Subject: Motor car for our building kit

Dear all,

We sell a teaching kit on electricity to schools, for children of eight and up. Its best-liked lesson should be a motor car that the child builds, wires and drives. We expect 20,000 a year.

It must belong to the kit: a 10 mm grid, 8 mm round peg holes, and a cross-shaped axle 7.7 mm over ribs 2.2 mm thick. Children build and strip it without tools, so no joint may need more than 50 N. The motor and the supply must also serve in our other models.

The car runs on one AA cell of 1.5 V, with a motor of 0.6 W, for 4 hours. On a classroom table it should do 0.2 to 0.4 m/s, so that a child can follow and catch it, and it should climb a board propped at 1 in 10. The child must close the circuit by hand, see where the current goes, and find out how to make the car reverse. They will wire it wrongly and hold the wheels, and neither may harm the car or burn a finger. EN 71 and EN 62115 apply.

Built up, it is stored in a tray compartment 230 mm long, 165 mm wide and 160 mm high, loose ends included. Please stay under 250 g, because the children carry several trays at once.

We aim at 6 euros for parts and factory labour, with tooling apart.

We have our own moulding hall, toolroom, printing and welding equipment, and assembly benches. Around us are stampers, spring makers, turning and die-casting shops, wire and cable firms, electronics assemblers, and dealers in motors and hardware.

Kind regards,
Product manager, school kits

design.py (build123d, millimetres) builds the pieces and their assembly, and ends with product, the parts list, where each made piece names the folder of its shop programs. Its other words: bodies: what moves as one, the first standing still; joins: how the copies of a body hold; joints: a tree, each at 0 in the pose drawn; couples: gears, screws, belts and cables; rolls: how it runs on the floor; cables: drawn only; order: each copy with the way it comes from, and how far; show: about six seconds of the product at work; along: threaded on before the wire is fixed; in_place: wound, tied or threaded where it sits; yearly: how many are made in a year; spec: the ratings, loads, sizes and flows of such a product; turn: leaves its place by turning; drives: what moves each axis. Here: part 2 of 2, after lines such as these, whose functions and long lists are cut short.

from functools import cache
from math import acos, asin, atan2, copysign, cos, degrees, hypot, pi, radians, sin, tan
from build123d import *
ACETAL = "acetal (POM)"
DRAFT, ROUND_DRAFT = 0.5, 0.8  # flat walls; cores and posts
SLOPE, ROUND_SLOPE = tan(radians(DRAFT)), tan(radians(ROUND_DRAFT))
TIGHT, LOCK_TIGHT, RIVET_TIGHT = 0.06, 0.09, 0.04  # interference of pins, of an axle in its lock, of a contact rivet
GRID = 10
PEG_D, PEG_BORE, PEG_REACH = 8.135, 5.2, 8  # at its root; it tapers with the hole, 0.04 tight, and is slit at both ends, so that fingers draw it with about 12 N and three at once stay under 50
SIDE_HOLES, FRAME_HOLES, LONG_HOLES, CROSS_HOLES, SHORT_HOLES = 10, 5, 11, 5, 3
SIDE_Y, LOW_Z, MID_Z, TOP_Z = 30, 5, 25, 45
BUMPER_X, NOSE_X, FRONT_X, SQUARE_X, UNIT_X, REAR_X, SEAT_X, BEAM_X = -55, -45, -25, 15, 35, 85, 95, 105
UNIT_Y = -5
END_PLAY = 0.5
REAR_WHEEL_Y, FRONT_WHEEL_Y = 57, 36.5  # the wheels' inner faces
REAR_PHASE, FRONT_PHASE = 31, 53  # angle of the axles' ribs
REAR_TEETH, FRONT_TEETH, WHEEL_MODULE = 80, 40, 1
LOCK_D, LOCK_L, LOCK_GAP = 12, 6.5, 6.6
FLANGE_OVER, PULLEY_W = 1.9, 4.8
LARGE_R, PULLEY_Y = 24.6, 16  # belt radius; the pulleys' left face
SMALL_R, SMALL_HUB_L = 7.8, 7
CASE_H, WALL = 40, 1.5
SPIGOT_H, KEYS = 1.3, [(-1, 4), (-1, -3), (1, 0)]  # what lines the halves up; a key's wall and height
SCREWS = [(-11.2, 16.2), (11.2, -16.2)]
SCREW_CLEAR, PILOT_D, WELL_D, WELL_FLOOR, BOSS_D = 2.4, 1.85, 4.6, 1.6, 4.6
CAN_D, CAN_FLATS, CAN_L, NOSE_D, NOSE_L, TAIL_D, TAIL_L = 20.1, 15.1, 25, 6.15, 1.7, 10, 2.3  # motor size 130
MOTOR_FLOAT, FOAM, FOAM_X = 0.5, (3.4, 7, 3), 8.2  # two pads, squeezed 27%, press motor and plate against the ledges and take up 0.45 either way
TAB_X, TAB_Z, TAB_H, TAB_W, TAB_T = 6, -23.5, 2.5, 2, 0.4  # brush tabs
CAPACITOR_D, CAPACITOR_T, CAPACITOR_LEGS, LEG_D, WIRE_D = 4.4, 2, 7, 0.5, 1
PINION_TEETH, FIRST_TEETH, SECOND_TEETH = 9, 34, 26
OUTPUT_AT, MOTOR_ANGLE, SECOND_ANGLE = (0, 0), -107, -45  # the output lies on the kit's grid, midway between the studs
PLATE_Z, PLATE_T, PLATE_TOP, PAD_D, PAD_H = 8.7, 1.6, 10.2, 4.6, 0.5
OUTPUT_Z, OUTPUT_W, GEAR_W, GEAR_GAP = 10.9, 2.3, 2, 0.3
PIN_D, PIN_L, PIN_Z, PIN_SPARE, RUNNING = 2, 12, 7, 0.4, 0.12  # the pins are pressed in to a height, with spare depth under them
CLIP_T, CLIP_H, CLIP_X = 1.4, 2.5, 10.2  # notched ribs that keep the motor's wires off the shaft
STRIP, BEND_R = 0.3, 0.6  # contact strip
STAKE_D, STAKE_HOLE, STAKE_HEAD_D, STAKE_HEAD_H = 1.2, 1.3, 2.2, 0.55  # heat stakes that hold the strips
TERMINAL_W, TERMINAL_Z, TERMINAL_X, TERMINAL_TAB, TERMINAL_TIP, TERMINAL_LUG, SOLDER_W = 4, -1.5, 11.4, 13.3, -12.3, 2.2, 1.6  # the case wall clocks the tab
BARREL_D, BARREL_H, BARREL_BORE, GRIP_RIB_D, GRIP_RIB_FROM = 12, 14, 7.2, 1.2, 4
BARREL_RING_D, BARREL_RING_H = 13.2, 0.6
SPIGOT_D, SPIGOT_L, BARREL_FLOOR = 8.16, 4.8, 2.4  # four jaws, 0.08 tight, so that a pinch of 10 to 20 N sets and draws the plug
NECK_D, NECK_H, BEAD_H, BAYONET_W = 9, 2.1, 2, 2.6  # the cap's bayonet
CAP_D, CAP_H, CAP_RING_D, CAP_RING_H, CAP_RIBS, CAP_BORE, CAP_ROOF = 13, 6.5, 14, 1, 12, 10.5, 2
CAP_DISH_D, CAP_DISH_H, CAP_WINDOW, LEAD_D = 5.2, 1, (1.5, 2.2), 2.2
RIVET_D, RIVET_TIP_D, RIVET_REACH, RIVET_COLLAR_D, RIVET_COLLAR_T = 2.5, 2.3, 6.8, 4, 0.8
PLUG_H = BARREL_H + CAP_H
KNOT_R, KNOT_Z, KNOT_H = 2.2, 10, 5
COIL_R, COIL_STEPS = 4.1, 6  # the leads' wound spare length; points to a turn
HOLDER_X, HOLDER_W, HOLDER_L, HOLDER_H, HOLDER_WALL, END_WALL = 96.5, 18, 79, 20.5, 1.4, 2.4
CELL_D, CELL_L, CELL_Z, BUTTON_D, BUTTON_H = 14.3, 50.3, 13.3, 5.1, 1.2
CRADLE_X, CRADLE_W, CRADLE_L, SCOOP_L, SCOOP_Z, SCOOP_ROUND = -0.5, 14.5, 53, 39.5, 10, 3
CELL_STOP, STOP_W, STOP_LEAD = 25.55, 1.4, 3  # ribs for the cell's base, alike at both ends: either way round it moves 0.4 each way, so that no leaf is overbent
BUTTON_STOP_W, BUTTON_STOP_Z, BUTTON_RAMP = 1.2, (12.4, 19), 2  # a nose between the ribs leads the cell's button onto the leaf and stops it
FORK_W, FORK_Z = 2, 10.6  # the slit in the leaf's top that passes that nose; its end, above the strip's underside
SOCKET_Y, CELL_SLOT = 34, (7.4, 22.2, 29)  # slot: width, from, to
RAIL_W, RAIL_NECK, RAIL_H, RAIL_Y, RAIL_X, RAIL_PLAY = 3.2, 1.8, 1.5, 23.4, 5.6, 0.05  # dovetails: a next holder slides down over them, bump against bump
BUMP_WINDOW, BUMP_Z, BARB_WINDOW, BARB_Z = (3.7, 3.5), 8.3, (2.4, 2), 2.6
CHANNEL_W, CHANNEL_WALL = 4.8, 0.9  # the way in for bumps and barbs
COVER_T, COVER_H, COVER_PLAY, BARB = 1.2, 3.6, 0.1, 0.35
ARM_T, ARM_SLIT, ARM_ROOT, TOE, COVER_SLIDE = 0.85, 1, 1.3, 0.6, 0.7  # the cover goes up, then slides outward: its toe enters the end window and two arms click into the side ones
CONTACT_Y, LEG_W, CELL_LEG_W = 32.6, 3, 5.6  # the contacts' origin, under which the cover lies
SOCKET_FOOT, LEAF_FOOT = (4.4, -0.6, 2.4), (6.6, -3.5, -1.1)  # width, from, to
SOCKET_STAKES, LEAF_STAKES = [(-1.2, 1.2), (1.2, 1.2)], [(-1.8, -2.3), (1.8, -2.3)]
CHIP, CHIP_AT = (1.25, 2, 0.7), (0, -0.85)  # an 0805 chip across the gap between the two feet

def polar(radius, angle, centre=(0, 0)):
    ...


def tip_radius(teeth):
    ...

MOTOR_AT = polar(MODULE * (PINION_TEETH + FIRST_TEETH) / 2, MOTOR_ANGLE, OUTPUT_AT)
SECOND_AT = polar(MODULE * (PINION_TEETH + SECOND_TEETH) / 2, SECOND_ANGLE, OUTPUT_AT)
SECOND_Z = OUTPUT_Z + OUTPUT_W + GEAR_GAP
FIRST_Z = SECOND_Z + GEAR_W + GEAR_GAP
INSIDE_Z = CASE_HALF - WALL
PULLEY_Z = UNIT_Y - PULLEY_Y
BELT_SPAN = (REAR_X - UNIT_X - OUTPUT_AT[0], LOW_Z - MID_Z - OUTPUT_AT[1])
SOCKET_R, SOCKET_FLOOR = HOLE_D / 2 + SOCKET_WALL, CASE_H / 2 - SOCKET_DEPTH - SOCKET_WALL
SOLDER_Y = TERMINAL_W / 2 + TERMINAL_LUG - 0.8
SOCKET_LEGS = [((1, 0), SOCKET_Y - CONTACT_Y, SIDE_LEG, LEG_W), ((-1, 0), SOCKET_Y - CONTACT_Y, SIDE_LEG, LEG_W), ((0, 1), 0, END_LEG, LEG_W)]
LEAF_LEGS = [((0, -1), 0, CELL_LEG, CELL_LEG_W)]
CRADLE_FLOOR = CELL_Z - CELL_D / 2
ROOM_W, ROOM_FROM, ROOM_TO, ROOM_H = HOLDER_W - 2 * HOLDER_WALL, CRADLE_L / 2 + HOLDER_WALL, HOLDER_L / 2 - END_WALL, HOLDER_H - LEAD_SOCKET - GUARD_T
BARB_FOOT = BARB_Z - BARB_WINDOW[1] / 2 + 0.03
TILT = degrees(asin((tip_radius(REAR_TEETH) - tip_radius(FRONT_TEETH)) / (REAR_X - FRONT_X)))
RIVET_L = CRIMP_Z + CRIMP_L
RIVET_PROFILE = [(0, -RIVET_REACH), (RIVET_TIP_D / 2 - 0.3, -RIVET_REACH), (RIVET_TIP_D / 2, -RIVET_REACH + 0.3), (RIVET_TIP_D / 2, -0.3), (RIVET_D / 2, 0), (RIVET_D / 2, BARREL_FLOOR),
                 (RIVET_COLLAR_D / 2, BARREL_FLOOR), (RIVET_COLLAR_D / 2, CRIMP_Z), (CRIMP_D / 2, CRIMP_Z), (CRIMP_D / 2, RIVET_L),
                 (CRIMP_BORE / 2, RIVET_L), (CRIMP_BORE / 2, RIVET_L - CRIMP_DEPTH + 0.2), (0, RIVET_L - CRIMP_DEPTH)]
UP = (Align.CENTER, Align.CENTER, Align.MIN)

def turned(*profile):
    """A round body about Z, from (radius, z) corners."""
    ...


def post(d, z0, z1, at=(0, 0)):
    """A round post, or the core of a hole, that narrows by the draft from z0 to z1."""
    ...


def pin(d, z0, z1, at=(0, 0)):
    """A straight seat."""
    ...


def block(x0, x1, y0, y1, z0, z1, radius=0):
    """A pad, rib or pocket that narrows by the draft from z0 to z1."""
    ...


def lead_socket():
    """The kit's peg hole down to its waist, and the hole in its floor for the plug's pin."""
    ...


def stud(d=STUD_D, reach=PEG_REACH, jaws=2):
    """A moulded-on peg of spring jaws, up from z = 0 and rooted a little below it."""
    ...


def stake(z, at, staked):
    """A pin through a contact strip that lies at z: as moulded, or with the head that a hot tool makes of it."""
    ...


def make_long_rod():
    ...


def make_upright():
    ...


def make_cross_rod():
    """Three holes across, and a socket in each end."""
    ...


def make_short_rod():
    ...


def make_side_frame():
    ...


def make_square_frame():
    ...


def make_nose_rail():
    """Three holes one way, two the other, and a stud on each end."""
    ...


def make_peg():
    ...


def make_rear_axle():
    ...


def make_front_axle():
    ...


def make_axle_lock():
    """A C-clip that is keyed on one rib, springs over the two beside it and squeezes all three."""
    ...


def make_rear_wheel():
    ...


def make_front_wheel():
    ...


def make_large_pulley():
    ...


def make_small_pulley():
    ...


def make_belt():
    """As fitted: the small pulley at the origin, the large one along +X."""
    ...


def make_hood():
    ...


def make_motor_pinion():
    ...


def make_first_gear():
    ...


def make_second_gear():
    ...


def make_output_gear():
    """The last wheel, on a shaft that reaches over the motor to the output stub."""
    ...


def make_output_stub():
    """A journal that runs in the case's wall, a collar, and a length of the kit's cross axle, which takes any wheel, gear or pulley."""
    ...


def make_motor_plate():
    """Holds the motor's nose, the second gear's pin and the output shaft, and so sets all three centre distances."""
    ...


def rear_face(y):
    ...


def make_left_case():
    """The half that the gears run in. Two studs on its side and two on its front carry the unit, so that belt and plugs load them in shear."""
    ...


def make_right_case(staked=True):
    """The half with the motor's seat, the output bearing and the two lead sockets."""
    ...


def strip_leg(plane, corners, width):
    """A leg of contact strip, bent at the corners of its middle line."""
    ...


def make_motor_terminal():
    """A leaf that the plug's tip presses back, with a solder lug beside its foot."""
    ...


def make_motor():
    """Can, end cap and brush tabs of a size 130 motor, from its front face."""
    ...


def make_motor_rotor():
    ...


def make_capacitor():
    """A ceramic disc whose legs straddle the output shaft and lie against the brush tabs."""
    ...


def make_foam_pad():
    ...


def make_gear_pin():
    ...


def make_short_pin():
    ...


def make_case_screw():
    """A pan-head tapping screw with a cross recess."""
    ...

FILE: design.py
# ---------------------------------------------------------------- plugs
def make_plug_body():
    """The bead above its neck has two gaps for the cap's ledges, and two stops under it."""
    neck, top, seat = BARREL_H + NECK_H, BARREL_H + NECK_H + BEAD_H, (RIVET_D - RIVET_TIGHT) / 2
    ring, bead = BARREL_H - BARREL_RING_H, lambda z: (CAP_BORE + TIGHT) / 2 - (z - BARREL_H) * ROUND_SLOPE
    with BuildPart() as part:
        with BuildSketch(Plane.XZ):
            Polygon((0, 0), (BARREL_D / 2 - 0.4, 0), (BARREL_D / 2 - BARREL_H * ROUND_SLOPE, 0.3), (BARREL_D / 2, ring), (BARREL_RING_D / 2 - 0.1, ring), (BARREL_RING_D / 2, BARREL_H),
                    (NECK_D / 2, BARREL_H), (NECK_D / 2, neck), (bead(neck), neck), (bead(top - 0.5), top - 0.5), (bead(top) - 0.3, top), (0, top), align=None)
        revolve(axis=Axis.Z)
        with PolarLocations(0, 2):
            add(block(-BAYONET_W / 2, BAYONET_W / 2, NECK_D / 2 + 0.02, CAP_BORE, top, neck), mode=Mode.SUBTRACT)
        with BuildSketch(Plane.XY.offset(BARREL_H)):
            with PolarLocations(0, 2):
                with Locations((0, -CAP_WINDOW[1] / 2 + 0.05)):
                    Rectangle(CAP_BORE, BAYONET_W / 2, align=(Align.MIN, Align.MAX))
            Circle(CAP_BORE / 2 - 0.1, mode=Mode.INTERSECT)
        extrude(amount=NECK_H)
        add(stud(SPIGOT_D, SPIGOT_L, jaws=4), rotation=(180, 0, 0))
        with BuildSketch(Plane.XZ):
            Polygon((0, top), (BARREL_BORE / 2, top), (BARREL_BORE / 2 - 0.25, BARREL_FLOOR), (seat + 0.2, BARREL_FLOOR), (seat, BARREL_FLOOR - 0.2), (seat, 0), (0, 0), align=None)
        revolve(axis=Axis.Z, mode=Mode.SUBTRACT)
        with PolarLocations(BARREL_D / 2 - 0.2, 4):
            add(post(GRIP_RIB_D, ring, GRIP_RIB_FROM))
    return part.part


def cap_windows():
    deep, wide = CAP_WINDOW
    with BuildPart() as cores:
        with PolarLocations(0, 2):
            add(block(CAP_BORE / 2 - deep + 0.05, CAP_BORE / 2 + 0.05, -wide / 2, wide / 2, CAP_H, NECK_H - 0.05))
    return cores.part


def make_plug_cap():
    """A bayonet cap: two ledges, formed through the windows in its roof, pass the gaps in the body's bead and turn a quarter under it. Its bore grips the bead."""
    r, ceiling = CAP_D / 2, CAP_H - CAP_ROOF
    with BuildPart() as part:
        with BuildSketch(Plane.XZ):
            Polygon((CAP_BORE / 2, 0), (CAP_RING_D / 2 - 0.2, 0), (CAP_RING_D / 2, 0.3), (CAP_RING_D / 2 - 0.05, CAP_RING_H - 0.2), (r + 0.1, CAP_RING_H + 0.2), (r, CAP_H - 0.5), (r - 0.5, CAP_H),
                    (CAP_DISH_D / 2, CAP_H), (CAP_DISH_D / 2 - 0.6, CAP_H - CAP_DISH_H), (LEAD_D / 2 + 0.1, CAP_H - CAP_DISH_H), (LEAD_D / 2 + 0.1, ceiling), (CAP_BORE / 2 - ceiling * ROUND_SLOPE, ceiling), align=None)
        revolve(axis=Axis.Z)
        with PolarLocations(r - 0.2, CAP_RIBS, 15):
            add(post(GRIP_RIB_D, CAP_RING_H / 2, CAP_H - 0.6))
        with BuildSketch(Plane.XZ):
            Polygon((CAP_BORE / 2 - 0.15, 0), (CAP_BORE / 2 + 0.3, 0), (CAP_BORE / 2 + 0.3, NECK_H - 0.05), (NECK_D / 2 + 0.1, NECK_H - 0.05), (NECK_D / 2 + 0.1, NECK_H / 3), align=None)
            mirror(about=Plane.YZ)
        extrude(amount=CAP_WINDOW[1] / 2 - 0.1, both=True)
        add(cap_windows(), mode=Mode.SUBTRACT)
    return part.part


def make_plug_contact():
    """A crimp pin: the wire is crimped in its tail on the bench; then a slotted punch on its collar presses the knurled shank into the plug from the cap's end."""
    with BuildPart() as part:
        with BuildSketch(Plane.XZ):
            Polygon(*RIVET_PROFILE, align=None)
        revolve(axis=Axis.Z)
    return part.part


# ---------------------------------------------------------------- cell holder
def holder_faces():
    """The front, rear and end face of both end blocks, looking outward, with y up."""
    sides = [Plane((way * HOLDER_W / 2, y, 0), x_dir=(0, way, 0), z_dir=(way, 0, 0)) for way in (-1, 1) for y in (-SOCKET_Y, SOCKET_Y)]
    return sides + [Plane((0, way * HOLDER_L / 2, 0), x_dir=(-way, 0, 0), z_dir=(0, way, 0)) for way in (-1, 1)]


def holder_windows(faces, outside=0):
    """A window for a contact's bump above one for the cover's barb."""
    with BuildPart() as cores:
        with BuildSketch(*[face.offset(outside) for face in faces]):
            with Locations((0, BUMP_Z)):
                Rectangle(*BUMP_WINDOW)
            with Locations((0, BARB_Z)):
                Rectangle(*BARB_WINDOW)
        extrude(amount=-outside - CHANNEL_WALL - 0.3)
    return cores.part


def dovetail(play, high):
    """A rail that stands out along +X from a face at x = 0; with play, the groove that takes it."""
    neck, head, tip = RAIL_NECK / 2 + play, RAIL_W / 2 + play, RAIL_H + play
    with BuildPart() as rail:
        with BuildSketch() as section:
            Polygon((-0.7, -neck), (0, -neck), (tip, -head), (tip, head), (0, neck), (-0.7, neck), align=None)
            fillet(section.vertices().group_by(Axis.X)[-1], 0.4)
        extrude(amount=high, taper=DRAFT)
    return rail.part


def rail_places(side):
    """side: -1 for the rails on the front and the left end, 1 for the grooves in the rear and the right end."""
    return [at for way in (-1, 1) for at in (Pos(side * HOLDER_W / 2, way * RAIL_Y) * Rot(Z=180), Pos(way * RAIL_X, side * HOLDER_L / 2) * Rot(Z=-90))]


def holder_rooms():
    """The hollows that open downward: one under the cradle, one in each end block with the ledges that its cover lies against, and the four grooves."""
    w, slot, under = ROOM_W / 2, CELL_SLOT[0] / 2, CRADLE_FLOOR - HOLDER_WALL
    with BuildPart() as cores:
        add(block(-w, w, ROOM_FROM, ROOM_TO, 0, ROOM_H))
        add(block(-CHANNEL_W / 2, CHANNEL_W / 2, ROOM_TO - 1, HOLDER_L / 2 - CHANNEL_WALL, 0, ROOM_H - 2))
        add(block(-HOLDER_W / 2 + CHANNEL_WALL, HOLDER_W / 2 - CHANNEL_WALL, SOCKET_Y - CHANNEL_W / 2, SOCKET_Y + CHANNEL_W / 2, 0, ROOM_H - 2))
        for way in (-1, 1):
            add(block(way * (SOCKET_R + 0.1), way * (w - 0.2), ROOM_FROM + 0.2, ROOM_TO - 0.2, ROOM_H, HOLDER_H - HOLDER_WALL))
            add(block(way * (slot - 0.2), way * (slot + 1.1), ROOM_TO - 1.1, ROOM_TO + 0.5, ROOM_H, COVER_H), mode=Mode.SUBTRACT)
        add(block(-w, w, CRADLE_L / 2 - COVER_SLIDE - 0.05, ROOM_FROM + 1, 0, COVER_H))
        add(block(-slot, slot, CELL_SLOT[1], CELL_SLOT[2], 0, CRADLE_FLOOR))
        mirror(about=Plane.XZ)
        add(block(-w, w - 1.1, -CRADLE_L / 2, CRADLE_L / 2, 0, under))
        add(block(0, w, -RAIL_Y + RAIL_W, RAIL_Y - RAIL_W, 0, under))
        with Locations(rail_places(1)):
            add(dovetail(RAIL_PLAY, HOLDER_H))
    return cores.part


def cell_stop(x, y):
    """A rib from the cradle's end to y, with a lead-in at its top."""
    end = copysign(CRADLE_L / 2 + 0.5, y)
    with BuildPart() as rib:
        add(block(x - STOP_W / 2, x + STOP_W / 2, y, end, CRADLE_FLOOR, HOLDER_H))
        with BuildSketch(Plane.YZ.offset(x)):
            Polygon((y, HOLDER_H - STOP_LEAD), (y + copysign(0.8, y), HOLDER_H), (y, HOLDER_H), align=None)
        extrude(amount=STOP_W, both=True, mode=Mode.SUBTRACT)
    return rib.part


def button_stop():
    """A nose on the right socket's wall, with a ramp at its top; it is drafted both ways from the underside of the socket's floor."""
    foot, top = BUTTON_STOP_Z
    with BuildPart() as nose:
        add([block(-BUTTON_STOP_W / 2, BUTTON_STOP_W / 2, CELL_STOP, CELL_SLOT[2] + 0.5, ROOM_H, z) for z in (foot, top)])
        with BuildSketch(Plane.YZ):
            Polygon((CELL_STOP, top - STOP_LEAD), (CELL_STOP + BUTTON_RAMP, top), (CELL_STOP, top), align=None)
        extrude(amount=BUTTON_STOP_W, both=True, mode=Mode.SUBTRACT)
    return nose.part


def make_cell_holder():
    w, l, high = HOLDER_W / 2, HOLDER_L / 2, HOLDER_H
    flare = (high - CRADLE_FLOOR) * SLOPE
    studs = [(SEAT_X - HOLDER_X, y) for y in (-GRID, GRID)]
    with BuildPart() as part:
        add(block(-w, w, -l, l, 0, high, 0.6))
        rail = dovetail(0, high - 0.3)
        with Locations(rail_places(-1)):
            add(rail.chamfer(0.2, None, rail.edges().group_by(Axis.Z)[-1]))
        add(block(CRADLE_X - CRADLE_W / 2 - flare, CRADLE_X + CRADLE_W / 2 + flare, -CRADLE_L / 2, CRADLE_L / 2, high, CRADLE_FLOOR), mode=Mode.SUBTRACT)
        add([cell_stop(way * (CELL_SLOT[0] / 2 + STOP_W / 2 + 0.1), y) for way in (-1, 1) for y in (-CELL_STOP, CELL_STOP)])
        add(block(-CELL_SLOT[0] / 2 - 0.1, CELL_SLOT[0] / 2 + 0.1, -CELL_SLOT[2], CELL_SLOT[2], high, CRADLE_FLOOR), mode=Mode.SUBTRACT)
        with BuildSketch(Plane.YZ) as sketch:
            with BuildLine():
                scoop = ThreePointArc((-SCOOP_L / 2, high), (0, SCOOP_Z), (SCOOP_L / 2, high))
                Polyline(scoop @ 1, (RAIL_Y, high), (RAIL_Y, high + 1), (-RAIL_Y, high + 1), (-RAIL_Y, high), scoop @ 0)
            make_face()
            fillet(sketch.vertices().filter_by(lambda corner: abs(corner.X) < SCOOP_L / 2 + 0.1), SCOOP_ROUND)
        extrude(amount=w, both=True, mode=Mode.SUBTRACT)
        add(holder_rooms(), mode=Mode.SUBTRACT)
        with PolarLocations(0, 2):
            add(button_stop())
        add(holder_windows(holder_faces()), mode=Mode.SUBTRACT)
        with Locations((0, -SOCKET_Y, high), (0, SOCKET_Y, high)):
            add(lead_socket(), mode=Mode.SUBTRACT)
        for at in studs:
            add(post(GRID - 0.4, CRADLE_FLOOR - HOLDER_WALL, 0, at))
            add(Pos(*at) * Rot(X=180) * stud())
            add(post(PEG_BORE + 0.3, -PEG_REACH, CRADLE_FLOOR - HOLDER_WALL, at), mode=Mode.SUBTRACT)
    return part.part


def make_contact_cover(staked=True):
    """Shuts an end block from below and carries its two contacts; +Y is outward. Its side barbs stand on slit spring arms, and its inner end lies under the cradle's end wall."""
    w, inner, outer = ROOM_W / 2 - COVER_PLAY, CRADLE_L / 2 - CONTACT_Y, ROOM_TO - COVER_PLAY - CONTACT_Y
    tray, wide = w - ARM_T - ARM_SLIT, BARB_WINDOW[0] - 0.3
    barb = lambda face, tip, top: Polygon((face - 0.3, BARB_FOOT), (tip, BARB_FOOT), (tip, BARB_FOOT + 0.6), (top, COVER_H - 0.1), (face - 0.3, COVER_H - 0.1), align=None)
    with BuildPart() as part:
        add(block(-w, w, inner, outer, BARB_FOOT, 0))
        add(block(-w, w, inner, outer, BARB_FOOT, COVER_H))
        add(block(-tray + COVER_T, tray - COVER_T, inner - 1, 0, COVER_H, COVER_T), mode=Mode.SUBTRACT)
        add(block(-tray - 0.5, tray + 0.5, SOCKET_FOOT[1], outer - ARM_T, COVER_H, COVER_T), mode=Mode.SUBTRACT)
        for way, face in ((-1, 0), (1, 0), (-1, COVER_H), (1, COVER_H)):
            add(block(way * tray, way * (tray + ARM_SLIT), inner + ARM_ROOT, outer + 1, face, COVER_T), mode=Mode.SUBTRACT)
        add([stake(COVER_T, at, staked) for at in SOCKET_STAKES + LEAF_STAKES])
        with BuildSketch(Plane.XZ.offset(CONTACT_Y - SOCKET_Y)):
            barb(w, HOLDER_W / 2 - CHANNEL_WALL + BARB, w - 0.05)
            mirror(about=Plane.YZ)
        with BuildSketch(Plane.YZ):
            wall = HOLDER_L / 2 - CHANNEL_WALL - CONTACT_Y
            barb(outer, wall + TOE, wall - 0.3)
        extrude(amount=wide / 2, both=True)
    return part.part


def holder_contact(foot, stakes, legs):
    width, y0, y1 = foot
    with BuildPart() as part:
        with BuildSketch():
            with Locations((0, (y0 + y1) / 2)):
                Rectangle(width, y1 - y0)
        extrude(amount=STRIP)
        for (dx, dy), shift, corners, leg_w in legs:
            add(strip_leg(Plane((0, shift, 0), x_dir=(dx, dy, 0), z_dir=(dy, -dx, 0)), corners, leg_w))
        add([pin(STAKE_HOLE, 0, STRIP, at) for at in stakes], mode=Mode.SUBTRACT)
    return part.part


def make_socket_contact():
    """Two legs to the side windows, and one past the end window to the plug's tip."""
    return holder_contact(SOCKET_FOOT, SOCKET_STAKES, SOCKET_LEGS)


def make_cell_leaf():
    """Presses on the cell's end with a forked top; its foot springs with it, from the stakes on."""
    with BuildPart() as part:
        add(holder_contact(LEAF_FOOT, LEAF_STAKES, LEAF_LEGS))
        with Locations((0, 0, FORK_Z)):
            Box(FORK_W, HOLDER_W, HOLDER_H, align=UP, mode=Mode.SUBTRACT)
    return part.part


def make_chip():
    with BuildPart() as part:
        Box(*CHIP, align=UP)
    return part.part


def make_cell():
    r, top = CELL_D / 2, CELL_L - BUTTON_H
    with BuildPart() as part:
        add(turned((0, 0), (r - 0.4, 0), (r, 0.5), (r, top - 0.5), (r - 0.4, top), (BUTTON_D / 2, top), (BUTTON_D / 2, CELL_L), (0, CELL_L)))
    return part.part


# ---------------------------------------------------------------- places
REARWARD, FORWARD, RIGHT, LEFT, UPWARD = (1, 0, 0), (-1, 0, 0), (0, 1, 0), (0, -1, 0), (0, 0, 1)
CHASSIS = Pos(FRONT_X, 0, tip_radius(FRONT_TEETH)) * Rot(Y=-TILT) * Pos(-FRONT_X, 0, -LOW_Z)


def place(x, y, z, along=REARWARD, axis=LEFT, turn=0):
    """A place on the tilted chassis: the piece's X lies along, its Z on axis."""
    return CHASSIS * Plane((x, y, z), x_dir=along, z_dir=axis).location * Rot(Z=turn)


def point(x, y, z, within=CHASSIS):
    return list((within * Pos(x, y, z)).position)


def way(direction, within=CHASSIS):
    return list((within * Pos(*direction)).position - within.position)


def meshed(driver_turn, driver_teeth, teeth, angle):
    """The turn at which a gear meshes with one that sees it at that angle."""
    return angle + 180 + 180 / teeth - (driver_turn - angle) * driver_teeth / teeth


UNIT = place(UNIT_X, UNIT_Y, MID_Z)
MOTOR = UNIT * Pos(*MOTOR_AT, PLATE_Z)
HOLDER = place(HOLDER_X, 0, TOP_Z + GRID / 2, axis=UPWARD)
SECOND_TURN = meshed(0, SECOND_TEETH, PINION_TEETH, SECOND_ANGLE)
FIRST_TURN = meshed(SECOND_TURN, SECOND_TEETH, PINION_TEETH, SECOND_ANGLE + 180)
PINION_TURN = meshed(FIRST_TURN, FIRST_TEETH, PINION_TEETH, MOTOR_ANGLE)
INNER_Y, OUTER_Y = SIDE_Y - GRID / 2, SIDE_Y + GRID / 2
PEGS = [*[place(UNIT_X, -OUTER_Y, z) for z in (LOW_Z, MID_Z, TOP_Z)],
        *[place(SQUARE_X, INNER_Y, z) for z in (LOW_Z, TOP_Z)],
        *[place(x, y, z) for x, z in ((SEAT_X, TOP_Z), (NOSE_X, LOW_Z)) for y in (-INNER_Y, INNER_Y)],
        *[place(UNIT_X, UNIT_Y + y, MID_Z + CASE_H / 2, axis=UPWARD) for y in (-GRID, GRID)]]
PLUGS = [HOLDER * Pos(0, -SOCKET_Y, HOLDER_H) * Rot(Z=-25), HOLDER * Pos(0, SOCKET_Y, HOLDER_H) * Rot(Z=100),
         *[UNIT * rear_face(level).location * Rot(Z=10) for level in (GRID, -GRID)]]
ENDS = [HOLDER * Rot(Z=turn) * Pos(0, CONTACT_Y, 0) for turn in (180, 0)]
TERMINALS = [UNIT * Pos(TERMINAL_X, level, TERMINAL_Z) for level in (GRID, -GRID)]
CHIPS = [at * Pos(*CHIP_AT, COVER_T + STRIP) for at in ENDS]

if __name__ == "__main__":
    side_frame, long_rod, cross_rod, nose_rail, peg = make_side_frame(), make_long_rod(), make_cross_rod(), make_nose_rail(), make_peg()
    rear_wheel, front_wheel, foam_pad, case_screw, terminal = make_rear_wheel(), make_front_wheel(), make_foam_pad(), make_case_screw(), make_motor_terminal()
    plug_body, plug_cap, plug_contact, cover = make_plug_body(), make_plug_cap(), make_plug_contact(), make_contact_cover()
    socket_contact, cell_leaf, chip = make_socket_contact(), make_cell_leaf(), make_chip()
    assembly = Compound(children=[
        *[place(SIDE_HOLES * GRID / 2, y, MID_Z) * side_frame for y in (-SIDE_Y, SIDE_Y)],  # Side frame
        place(SQUARE_X, 0, MID_Z, LEFT, REARWARD) * make_square_frame(),  # Square frame-1
        *[place(x, 0, z, LEFT, REARWARD) * long_rod for x, z in ((BUMPER_X, LOW_Z), (BEAM_X, TOP_Z))],  # Long rod
        place(UNIT_X, -SIDE_Y - GRID, MID_Z, UPWARD) * make_upright(),  # Upright-1
        *[place(x, 0, z, along, UPWARD) * cross_rod for x, z, along in ((SEAT_X, TOP_Z, RIGHT), (NOSE_X, LOW_Z, LEFT))],  # Cross rod
        place(UNIT_X, -SIDE_Y, MID_Z, UPWARD) * make_short_rod(),  # Short rod-1
        *[place(FRONT_X, y, LOW_Z) * nose_rail for y in (-SIDE_Y, SIDE_Y)],  # Nose rail
        *[at * peg for at in PEGS],  # Peg
        place(NOSE_X, 0, LOW_Z + GRID / 2, axis=UPWARD) * make_hood(),  # Hood-1
        place(REAR_X, 0, LOW_Z, turn=REAR_PHASE) * make_rear_axle(),  # Rear axle-1
        place(REAR_X, -REAR_WHEEL_Y, LOW_Z, turn=REAR_PHASE) * rear_wheel,  # Rear wheel-1
        place(REAR_X, REAR_WHEEL_Y, LOW_Z, axis=RIGHT, turn=90 - REAR_PHASE) * rear_wheel,  # Rear wheel-2
        place(REAR_X, PULLEY_Y, LOW_Z, turn=REAR_PHASE) * make_large_pulley(),  # Large pulley-1
        place(REAR_X, -INNER_Y + END_PLAY + LOCK_L, LOW_Z, turn=REAR_PHASE + 90) * make_axle_lock(),  # Axle lock-1
        place(FRONT_X, 0, LOW_Z, turn=FRONT_PHASE) * make_front_axle(),  # Front axle-1
        place(FRONT_X, -FRONT_WHEEL_Y, LOW_Z, turn=FRONT_PHASE) * front_wheel,  # Front wheel-1
        place(FRONT_X, FRONT_WHEEL_Y, LOW_Z, axis=RIGHT, turn=-FRONT_PHASE) * front_wheel,  # Front wheel-2
        UNIT * Pos(*OUTPUT_AT, PULLEY_Z) * make_small_pulley(),  # Small pulley-1
        UNIT * Pos(*OUTPUT_AT, PULLEY_Z - PULLEY_W / 2) * Rot(Z=degrees(atan2(BELT_SPAN[1], BELT_SPAN[0]))) * make_belt(),  # Belt-1
        UNIT * make_left_case(),  # Left case-1
        UNIT * make_right_case(),  # Right case-1
        *[UNIT * Pos(*at, SPIGOT_H + WELL_FLOOR) * case_screw for at in SCREWS],  # Case screw
        UNIT * Pos(0, 0, PLATE_Z) * make_motor_plate(),  # Motor plate-1
        MOTOR * make_motor(),  # Motor-1
        MOTOR * make_motor_rotor(),  # Motor rotor-1
        UNIT * Pos(*MOTOR_AT, FIRST_Z - GEAR_GAP) * Rot(Z=PINION_TURN) * make_motor_pinion(),  # Motor pinion-1
        UNIT * Pos(*OUTPUT_AT, FIRST_Z) * Rot(Z=FIRST_TURN) * make_first_gear(),  # First gear-1
        UNIT * Pos(*SECOND_AT, SECOND_Z) * Rot(Z=SECOND_TURN) * make_second_gear(),  # Second gear-1
        UNIT * Pos(*OUTPUT_AT, OUTPUT_Z) * make_output_gear(),  # Output gear-1
        UNIT * Pos(*OUTPUT_AT, PULLEY_Z) * make_output_stub(),  # Output stub-1
        UNIT * Pos(*OUTPUT_AT, PIN_Z) * make_gear_pin(),  # Gear pin-1
        UNIT * Pos(*SECOND_AT, PLATE_Z + 0.1) * make_short_pin(),  # Short pin-1
        *[UNIT * Pos(MOTOR_AT[0] + x, MOTOR_AT[1], -INSIDE_Z) * foam_pad for x in (-FOAM_X, FOAM_X)],  # Foam pad
        *[at * terminal for at in TERMINALS],  # Motor terminal
        MOTOR * Pos(0, CAN_FLATS / 2 + 1, TAB_Z - 0.5) * make_capacitor(),  # Capacitor-1
        HOLDER * make_cell_holder(),  # Cell holder-1
        *[at * cover for at in ENDS],  # Contact cover
        *[at * Pos(0, 0, COVER_T) * socket_contact for at in ENDS],  # Socket contact
        *[at * Pos(0, 0, COVER_T) * cell_leaf for at in ENDS],  # Cell leaf
        CHIPS[0] * chip,  # Fuse-1
        CHIPS[1] * chip,  # Link-1
        HOLDER * Pos(CRADLE_X, CELL_L / 2, CELL_Z) * Rot(X=90) * make_cell(),  # Cell-1
        *[at * plug_body for at in PLUGS],  # Plug body
        *[at * Pos(0, 0, BARREL_H) * plug_cap for at in PLUGS],  # Plug cap
        *[at * plug_contact for at in PLUGS],  # Plug contact
    ])


# ---------------------------------------------------------------- leads
def run(*points, within=CHASSIS):
    """A cable through these points; each takes its direction from its neighbours."""
    points = [Vector(p) for p in points]
    steps = [(b - a).normalized() for a, b in zip(points, points[1:])]
    ways = [steps[0], *[(a + b).normalized() for a, b in zip(steps, steps[1:])], steps[-1]]
    return [["chassis", point(*p, within), way(tuple(d), within)] for p, d in zip(points, ways)]


def coil(start, middle, end, turns, first):
    """Points of a lead's spare length, wound round a bent line, beginning on the side of first."""
    spine, points = Edge.make_three_point_arc(start, middle, end), []
    for k in range(turns * COIL_STEPS + 1):
        t, angle = k / (turns * COIL_STEPS), 2 * pi * k / COIL_STEPS
        along = spine % t
        out = (Vector(first) - along * along.dot(Vector(first))).normalized()
        points.append(tuple(spine @ t + (out * cos(angle) + along.cross(out) * sin(angle)) * COIL_R))
    return points


def out_of(plug):
    """A lead from its crimp, through the knot that bears on the cap and takes a pull, to the outside."""
    knot = [(*polar(KNOT_R, 360 * k / COIL_STEPS), KNOT_Z + KNOT_H * k / COIL_STEPS) for k in range(COIL_STEPS + 1)]
    inside = [(0, 0, RIVET_L), (0, 0, RIVET_L + 1.5), *knot, (0, 0, PLUG_H - CAP_ROOF - 0.5), (0, 0, PLUG_H - 1), (0, 0, PLUG_H + 1)]
    return [tuple(point(*p, CHASSIS.inverse() * plug)) for p in inside]


RED_LEAD = [*out_of(PLUGS[0]), (102, -36, 99), (111, -37, 103), (120, -37, 102), (129, -37, 94), (135, -35, 78),
            *coil((152, -26, 59), (146, -19, 57), (139, -9, 58), 8, (0, -1, 0.6)), (136, -11, 65), (130, -10, 63), (123, -6, 56), (117, 0, 42), (108, 4, 36), (96, 5, 35), (75, 5, 35), *out_of(PLUGS[2])[::-1]]
BLACK_LEAD = [*out_of(PLUGS[1]), (102, 31, 98), (110, 26, 98), (117, 15, 95), (124, -3, 90), (129, -17, 83),
              *coil((129, -26, 71), (136, -29, 56), (139, -32, 42), 9, (1, 0, 0)), (141, -27, 37), (134, -25, 35), (124, -24, 34), (110, -15, 28), (96, -3, 20), (85, 4, 15.5), (75, 5, 15), *out_of(PLUGS[3])[::-1]]
SOLDER_Z = TERMINAL_Z + STRIP
FRONT_BRUSH, REAR_BRUSH = [(MOTOR_AT[0] + x, MOTOR_AT[1] + CAN_FLATS / 2 + TAB_H, PLATE_Z + TAB_Z + 0.5) for x in (-TAB_X, TAB_X)]
RED_WIRE = [(TERMINAL_X, GRID + SOLDER_Y, SOLDER_Z), (10.5, 13.4, 1.5), (7.5, 13.4, 2), (4, 13.4, -1), (1.5, 13.4, -1.9), (-1.5, 13.4, -1.9), (-6, 12, -2.5), (-9, 8, -6), (-9.3, 3.5, -11), FRONT_BRUSH]
BLACK_WIRE = [(TERMINAL_X, SOLDER_Y - GRID, SOLDER_Z), (11, -5.6, 0.6), (10.4, -3.5, 0), (CLIP_X, -1.2, -1.8), (CLIP_X, 1.2, -2), (9, 3.4, -4), (6.5, 3.6, -8), (4, 2.4, -12), REAR_BRUSH]


# ---------------------------------------------------------------- product
def made(folder, material, finish, **more):
    return {"folder": folder, "material": material, "finish": finish, **more}


def hinge(name, body, x, z):
    return {"name": name, "type": "hinge", "on": "chassis", "moves": body, "at": point(x, 0, z), "axis": LEFT}


def put(copies, side, travel, within=CHASSIS):
    return {"put": copies.split(", "), "from": way(side, within), "travel": travel}


BLACK, YELLOW, GREY, LIGHT_GREY, WHITE = "#141414 plastic", "#f2c318 plastic", "#6d6f70 plastic", "#b9b5ae plastic", "#eeeeea plastic"
MOTOR_NAME = "brushed DC motor size 130, knurled shaft, 1.5 V 0.6 W, 7350 rpm, stall 3.2 mNm 2.1 A"
REDUCTION = FIRST_TEETH * SECOND_TEETH ** 2 / PINION_TEETH ** 3 * LARGE_R / SMALL_R
MOTOR_RPM, MOTOR_RATED, EFFICIENCY = 7350, 0.0007, 0.5  # N m at 1.5 V
BELT_SLIP = 0.055  # N m at the rear axle: stretched 13%, the belt slips before the motor stalls
BRIDGES = [(1, "Fuse-1"), (2, "Link-1")]  # at the cell's plus end and at its minus end
in_unit = lambda at: (UNIT_X + at[0], MID_Z + at[1])

product = {
    "name": "Building kit motor car",
    "yearly": 20000,
    "pieces": {
        "Side frame": made("side_frame", "ABS", BLACK),
        "Square frame": made("square_frame", "ABS", BLACK),
        "Long rod": made("long_rod", "ABS", BLACK),
        "Upright": made("upright", "ABS", BLACK),
        "Cross rod": made("cross_rod", "ABS", BLACK),
        "Short rod": made("short_rod", "ABS", BLACK),
        "Nose rail": made("nose_rail", "ABS", BLACK),
        "Peg": made("peg", ACETAL, "#c8121c plastic"),
        "Hood": made("hood", "PC", "#0078d0 clear plastic"),
        "Rear axle": made("rear_axle", ACETAL, BLACK),
        "Front axle": made("front_axle", ACETAL, BLACK),
        "Axle lock": made("axle_lock", ACETAL, BLACK),
        "Rear wheel": made("rear_wheel", "ABS", "#ff8418 plastic"),
        "Front wheel": made("front_wheel", "ABS", "#0a6fd0 plastic"),
        "Large pulley": made("large_pulley", "ABS", YELLOW),
        "Small pulley": made("small_pulley", "ABS", YELLOW),

        "Belt": {"bought": "round rubber belt 59 x 1.5", "material": "rubber NBR", "finish": "#e6dcb8 rubber", "grams": 0.4},
        "Left case": made("left_case", "ABS", GREY),
        "Right case": made("right_case", "ABS", GREY, set=True),
        "Case screw": {"bought": "TAPPING 2.2x9.5"},
        "Motor plate": made("motor_plate", ACETAL, WHITE),
        "Motor": {"bought": MOTOR_NAME, "material": "steel", "finish": "zinc steel", "grams": 12},
        "Motor rotor": {"bought": MOTOR_NAME, "material": "steel", "finish": "steel", "grams": 5},
        "Motor pinion": made("motor_pinion", ACETAL, WHITE),
        "First gear": made("first_gear", "PA6", WHITE),
        "Second gear": made("second_gear", ACETAL, WHITE),
        "Output gear": made("output_gear", "PA6", WHITE),
        "Output stub": made("output_stub", ACETAL, BLACK),
        "Gear pin": {"bought": "ISO2338 2x12"},
        "Short pin": {"bought": "ISO2338 2x6"},
        "Foam pad": {"bought": "self-adhesive PU foam tape 3 thick, cut 3.4 x 7", "material": "foam", "finish": "black rubber", "grams": 0.01},
        "Motor terminal": made("motor_terminal", "phosphor bronze", "nickel", flexible=True),
        "Capacitor": {"bought": "ceramic disc capacitor 100 nF 50 V", "material": "ceramic", "finish": "#c98a3a plastic", "grams": 0.1},
        "Fuse": {"bought": "resettable PTC fuse 0805, 1.1 A hold, 2.2 A trip, 6 V", "material": "epoxy", "finish": "#2c3a2e plastic", "grams": 0.008},
        "Link": {"bought": "jumper 0805, tinned copper", "material": "copper", "finish": "tin", "grams": 0.015},
        "Cell holder": made("cell_holder", "ABS", YELLOW),
        "Contact cover": made("contact_cover", ACETAL, YELLOW, set=True),
        "Socket contact": made("socket_contact", "phosphor bronze", "phosphor bronze", flexible=True),
        "Cell leaf": made("cell_leaf", "phosphor bronze", "phosphor bronze", flexible=True),
        "Cell": {"bought": "CELL AA", "finish": "#1767b0 paint", "grams": 23},
        "Plug body": made("plug_body", "ABS", LIGHT_GREY),
        "Plug cap": made("plug_cap", "ABS", LIGHT_GREY),
        "Plug contact": made("plug_contact", "brass C260", "nickel"),
    },
    "bodies": {
        "chassis": ["Side frame-1"],
        "rear axle": ["Rear axle-1", "Rear wheel-1", "Rear wheel-2", "Large pulley-1", "Axle lock-1"],
        "front axle": ["Front axle-1", "Front wheel-1", "Front wheel-2"],
        "output shaft": ["Output gear-1", "Gear pin-1", "Output stub-1", "Small pulley-1"],
        "second gear": ["Second gear-1"],
        "first gear": ["First gear-1"],
        "rotor": ["Motor rotor-1", "Motor pinion-1"],
    },
    "joins": [
        # Pegs, studs, plugs and hubs are push fits that come apart again; the pinion, stub, pins and contacts are pressed for good
        *[[a, b, "press"] for a, others in {
            "Peg-1": ["Upright-1", "Side frame-1"], "Peg-2": ["Upright-1", "Short rod-1"], "Peg-3": ["Upright-1", "Side frame-1"],
            "Peg-4": ["Square frame-1", "Side frame-2"], "Peg-5": ["Square frame-1", "Side frame-2"],
            "Peg-6": ["Cross rod-1", "Side frame-1"], "Peg-7": ["Cross rod-1", "Side frame-2"],
            "Peg-8": ["Cross rod-2", "Nose rail-1"], "Peg-9": ["Cross rod-2", "Nose rail-2"],
            "Peg-10": ["Left case-1"], "Peg-11": ["Right case-1"],
            "Square frame-1": ["Side frame-1"], "Long rod-2": ["Side frame-1", "Side frame-2"],
            "Nose rail-1": ["Side frame-1", "Long rod-1"], "Nose rail-2": ["Side frame-2", "Long rod-1"],
            "Hood-1": ["Cross rod-2"], "Left case-1": ["Short rod-1", "Square frame-1"], "Cell holder-1": ["Cross rod-1", "Plug body-1", "Plug body-2"],
            "Right case-1": ["Plug body-3", "Plug body-4"],
            "Rear axle-1": ["Rear wheel-1", "Rear wheel-2", "Large pulley-1"], "Front axle-1": ["Front wheel-1", "Front wheel-2"],
            "Output gear-1": ["Gear pin-1", "Output stub-1"], "Output stub-1": ["Small pulley-1"], "Motor plate-1": ["Short pin-1"], "Motor rotor-1": ["Motor pinion-1"],
        }.items() for b in others],
        *[[f"Plug contact-{k}", f"Plug body-{k}", "press"] for k in (1, 2, 3, 4)],
        *[[f"Plug cap-{k}", f"Plug body-{k}", "press"] for k in (1, 2, 3, 4)],  # the bayonet takes the pull; the grip on the bead keeps it turned
        *[[f"Foam pad-{k}", "Right case-1", "glue"] for k in (1, 2)],
        *[["Right case-1", f"Motor terminal-{k}", "stake"] for k in (1, 2)],
        *[[f"Contact cover-{k}", f"{strip}-{k}", "stake"] for k in (1, 2) for strip in ("Socket contact", "Cell leaf")],
        *[[chip, f"{strip}-{k}", "solder"] for k, chip in BRIDGES for strip in ("Socket contact", "Cell leaf")],
        *[[f"Contact cover-{k}", "Cell holder-1", "snap"] for k in (1, 2)],
        ["Cell-1", "Cell holder-1", "rests"],  # the two leaves also pinch it, with friction of three times its weight at the least
        ["Axle lock-1", "Rear axle-1", "snap"],
        ["Capacitor-1", "Motor-1", "solder"],
    ],
    "joints": [
        hinge("rear axle", "rear axle", REAR_X, LOW_Z),
        hinge("front axle", "front axle", FRONT_X, LOW_Z),
        hinge("output shaft", "output shaft", *in_unit(OUTPUT_AT)),
        hinge("second gear", "second gear", *in_unit(SECOND_AT)),
        hinge("first gear", "first gear", *in_unit(OUTPUT_AT)),
        hinge("rotor", "rotor", *in_unit(MOTOR_AT)),
    ],
    "couples": [
        {"follows": "output shaft", "drive": "rear axle", "between": ["Small pulley-1", "Large pulley-1"], "belt": "Belt-1"},
        {"follows": "second gear", "drive": "output shaft", "ratio": -SECOND_TEETH / PINION_TEETH, "between": ["Second gear-1", "Output gear-1"]},
        {"follows": "first gear", "drive": "second gear", "ratio": -SECOND_TEETH / PINION_TEETH, "between": ["First gear-1", "Second gear-1"]},
        {"follows": "rotor", "drive": "first gear", "ratio": -FIRST_TEETH / PINION_TEETH, "between": ["Motor pinion-1", "First gear-1"]},
    ],
    "drives": [{"joint": "rear axle", "by": ["Motor-1", "Motor rotor-1"], "rated": round(MOTOR_RATED * REDUCTION * EFFICIENCY, 3),
                "peak": BELT_SLIP, "speed": round(MOTOR_RPM * 6 / REDUCTION)}],
    "rolls": {"along": FORWARD, "driven_by": "rear axle",
              "wheels": [["rear axle", "Rear wheel-1"], ["rear axle", "Rear wheel-2"], ["front axle", "Front wheel-1"], ["front axle", "Front wheel-2"]]},
    # One rail: 1.5 V from the AA cell; 0.3 A running, 0.9 A when the belt slips, 1.3 A with the gears jammed. Leads and wires of 0.25 mm2 bear 3 A.
    # Plus: cell, left leaf, fuse, left socket contact, plug 1, red lead, plug 3, upper terminal, red wire, front brush tab.
    # Minus: rear brush tab, black wire, lower terminal, plug 4, black lead, plug 2, right socket contact, link, right leaf, cell.
    # The fuse lies before every socket and window, so a lead plugged across the holder trips it. The capacitor lies across the brushes.
    # There is no driver, switch or sensor: pulling a plug stops the car, swapping two reverses it.
    "cables": [
        {"d": LEAD_D, "finish": "#d8242c plastic", "through": run(*RED_LEAD)},
        {"d": LEAD_D, "finish": "black plastic", "through": run(*BLACK_LEAD)},
        {"d": WIRE_D, "finish": "#d8242c plastic", "through": run(*RED_WIRE, within=UNIT)},
        {"d": WIRE_D, "finish": "black plastic", "through": run(*BLACK_WIRE, within=UNIT)},
    ],
    "order": [
        {"group": "motor unit", "steps": [
            {"put": ["Right case-1"]},
            put("Foam pad-1, Foam pad-2", LEFT, 22),
            # Capacitor, wires and terminals are soldered to the motor on the bench; the terminals follow it in on their wires, and are staked last
            {"group": "wired motor", "steps": [{"put": ["Motor-1", "Motor rotor-1"]}, put("Capacitor-1", UPWARD, 8)]},
            put("@wired motor", LEFT, 25),
            put("Motor terminal-1, Motor terminal-2", LEFT, 16),
            {"group": "pinned plate", "steps": [{"put": ["Motor plate-1"]}, put("Short pin-1", LEFT, 8)]},
            put("@pinned plate", LEFT, 14),
            {"group": "output", "steps": [{"put": ["Output gear-1"]}, put("Gear pin-1", LEFT, 8)]},
            put("@output", LEFT, 48),
            put("Motor pinion-1", LEFT, 6),
            put("Second gear-1", LEFT, 10),
            put("First gear-1", LEFT, 8),
            put("Left case-1", LEFT, 22),
            put("Case screw-1, Case screw-2", LEFT, 28),
            put("Output stub-1", RIGHT, 6),
            put("Small pulley-1", RIGHT, 10),
            put("Peg-10, Peg-11", UPWARD, 10),
        ]},
        # Each lead is threaded through its cap, knotted, and crimped in its contact before that goes into the body
        *[{"group": f"plug {k}", "steps": [{"put": [f"Plug body-{k}"]}, put(f"Plug contact-{k}", UPWARD, 26, at),
                                           {**put(f"Plug cap-{k}", UPWARD, 7, at), "turn": {"at": point(0, 0, 0, at), "axis": way(UPWARD, at), "angle": 90}}]} for k, at in enumerate(PLUGS, 1)],
        # The chips are soldered in a jig, before the strips meet any plastic
        *[{"group": f"contacts {k}", "steps": [{"put": [f"Cell leaf-{k}"]}, put(chip, UPWARD, 20), put(f"Socket contact-{k}", RIGHT, 8, CHASSIS * Rot(Z=180 * k))]} for k, chip in BRIDGES],
        *[{"group": f"end {k}", "steps": [{"put": [f"Contact cover-{k}"]}, put(f"@contacts {k}", UPWARD, 5)]} for k in (1, 2)],
        {"group": "holder", "steps": [{"put": ["Cell holder-1"]},
                                      *[{"put": [f"@end {k}"], "path": [way((0, -COVER_SLIDE, 0), at), way((0, 0, -HOLDER_H), at)]} for k, at in enumerate(ENDS, 1)]]},
        {"group": "framed unit", "steps": [{"put": ["@motor unit"]}, put("Square frame-1", FORWARD, 10)]},
        {"put": ["Side frame-1"]},
        put("Peg-1, Peg-3", LEFT, 10),
        put("Upright-1", LEFT, 10),
        put("Peg-2", RIGHT, 20),
        put("Short rod-1", RIGHT, 12),
        put("@framed unit", RIGHT, 10),
        put("@plug 3", REARWARD, 8),
        put("@plug 4", REARWARD, 8),
        put("Peg-6", RIGHT, 10),
        put("Cross rod-1", RIGHT, 10),
        put("Peg-4, Peg-5, Peg-7", RIGHT, 10),
        put("Rear axle-1", LEFT, 115),
        put("Large pulley-1", RIGHT, 65),
        {"put": ["Belt-1"], "in_place": "wound"},  # an endless ring, passed over the axle's free end and stretched into both grooves
        put("Side frame-2", RIGHT, 50),
        {"put": ["Axle lock-1"], "from": way((-cos(radians(REAR_PHASE + 90)), 0, -sin(radians(REAR_PHASE + 90)))), "travel": 14},
        put("Rear wheel-1", LEFT, 20),
        put("Rear wheel-2", RIGHT, 20),
        {"group": "nose", "steps": [{"put": ["Cross rod-2"]}, put("Peg-8", LEFT, 10), put("Peg-9", RIGHT, 10), put("Nose rail-1", LEFT, 10), put("Nose rail-2", RIGHT, 10), put("Long rod-1", FORWARD, 10)]},
        put("@nose", FORWARD, 10),
        put("Front axle-1", LEFT, 90),
        put("Front wheel-1", LEFT, 20),
        put("Front wheel-2", RIGHT, 20),
        put("Hood-1", UPWARD, 20),
        put("Long rod-2", REARWARD, 10),
        put("@holder", UPWARD, 10),
        put("Cell-1", UPWARD, 16),
        put("@plug 1", UPWARD, 8),
        put("@plug 2", UPWARD, 8),
    ],
    "show": [{"move": {"rear axle": 360}, "seconds": 2.5}, {"move": {"rear axle": -180}, "seconds": 2.5}, {"move": {"rear axle": 0}, "seconds": 1}],
    "spec": {"grams": 210, "volts": 1.5, "watts": 0.6, "run_hours": 4},
}
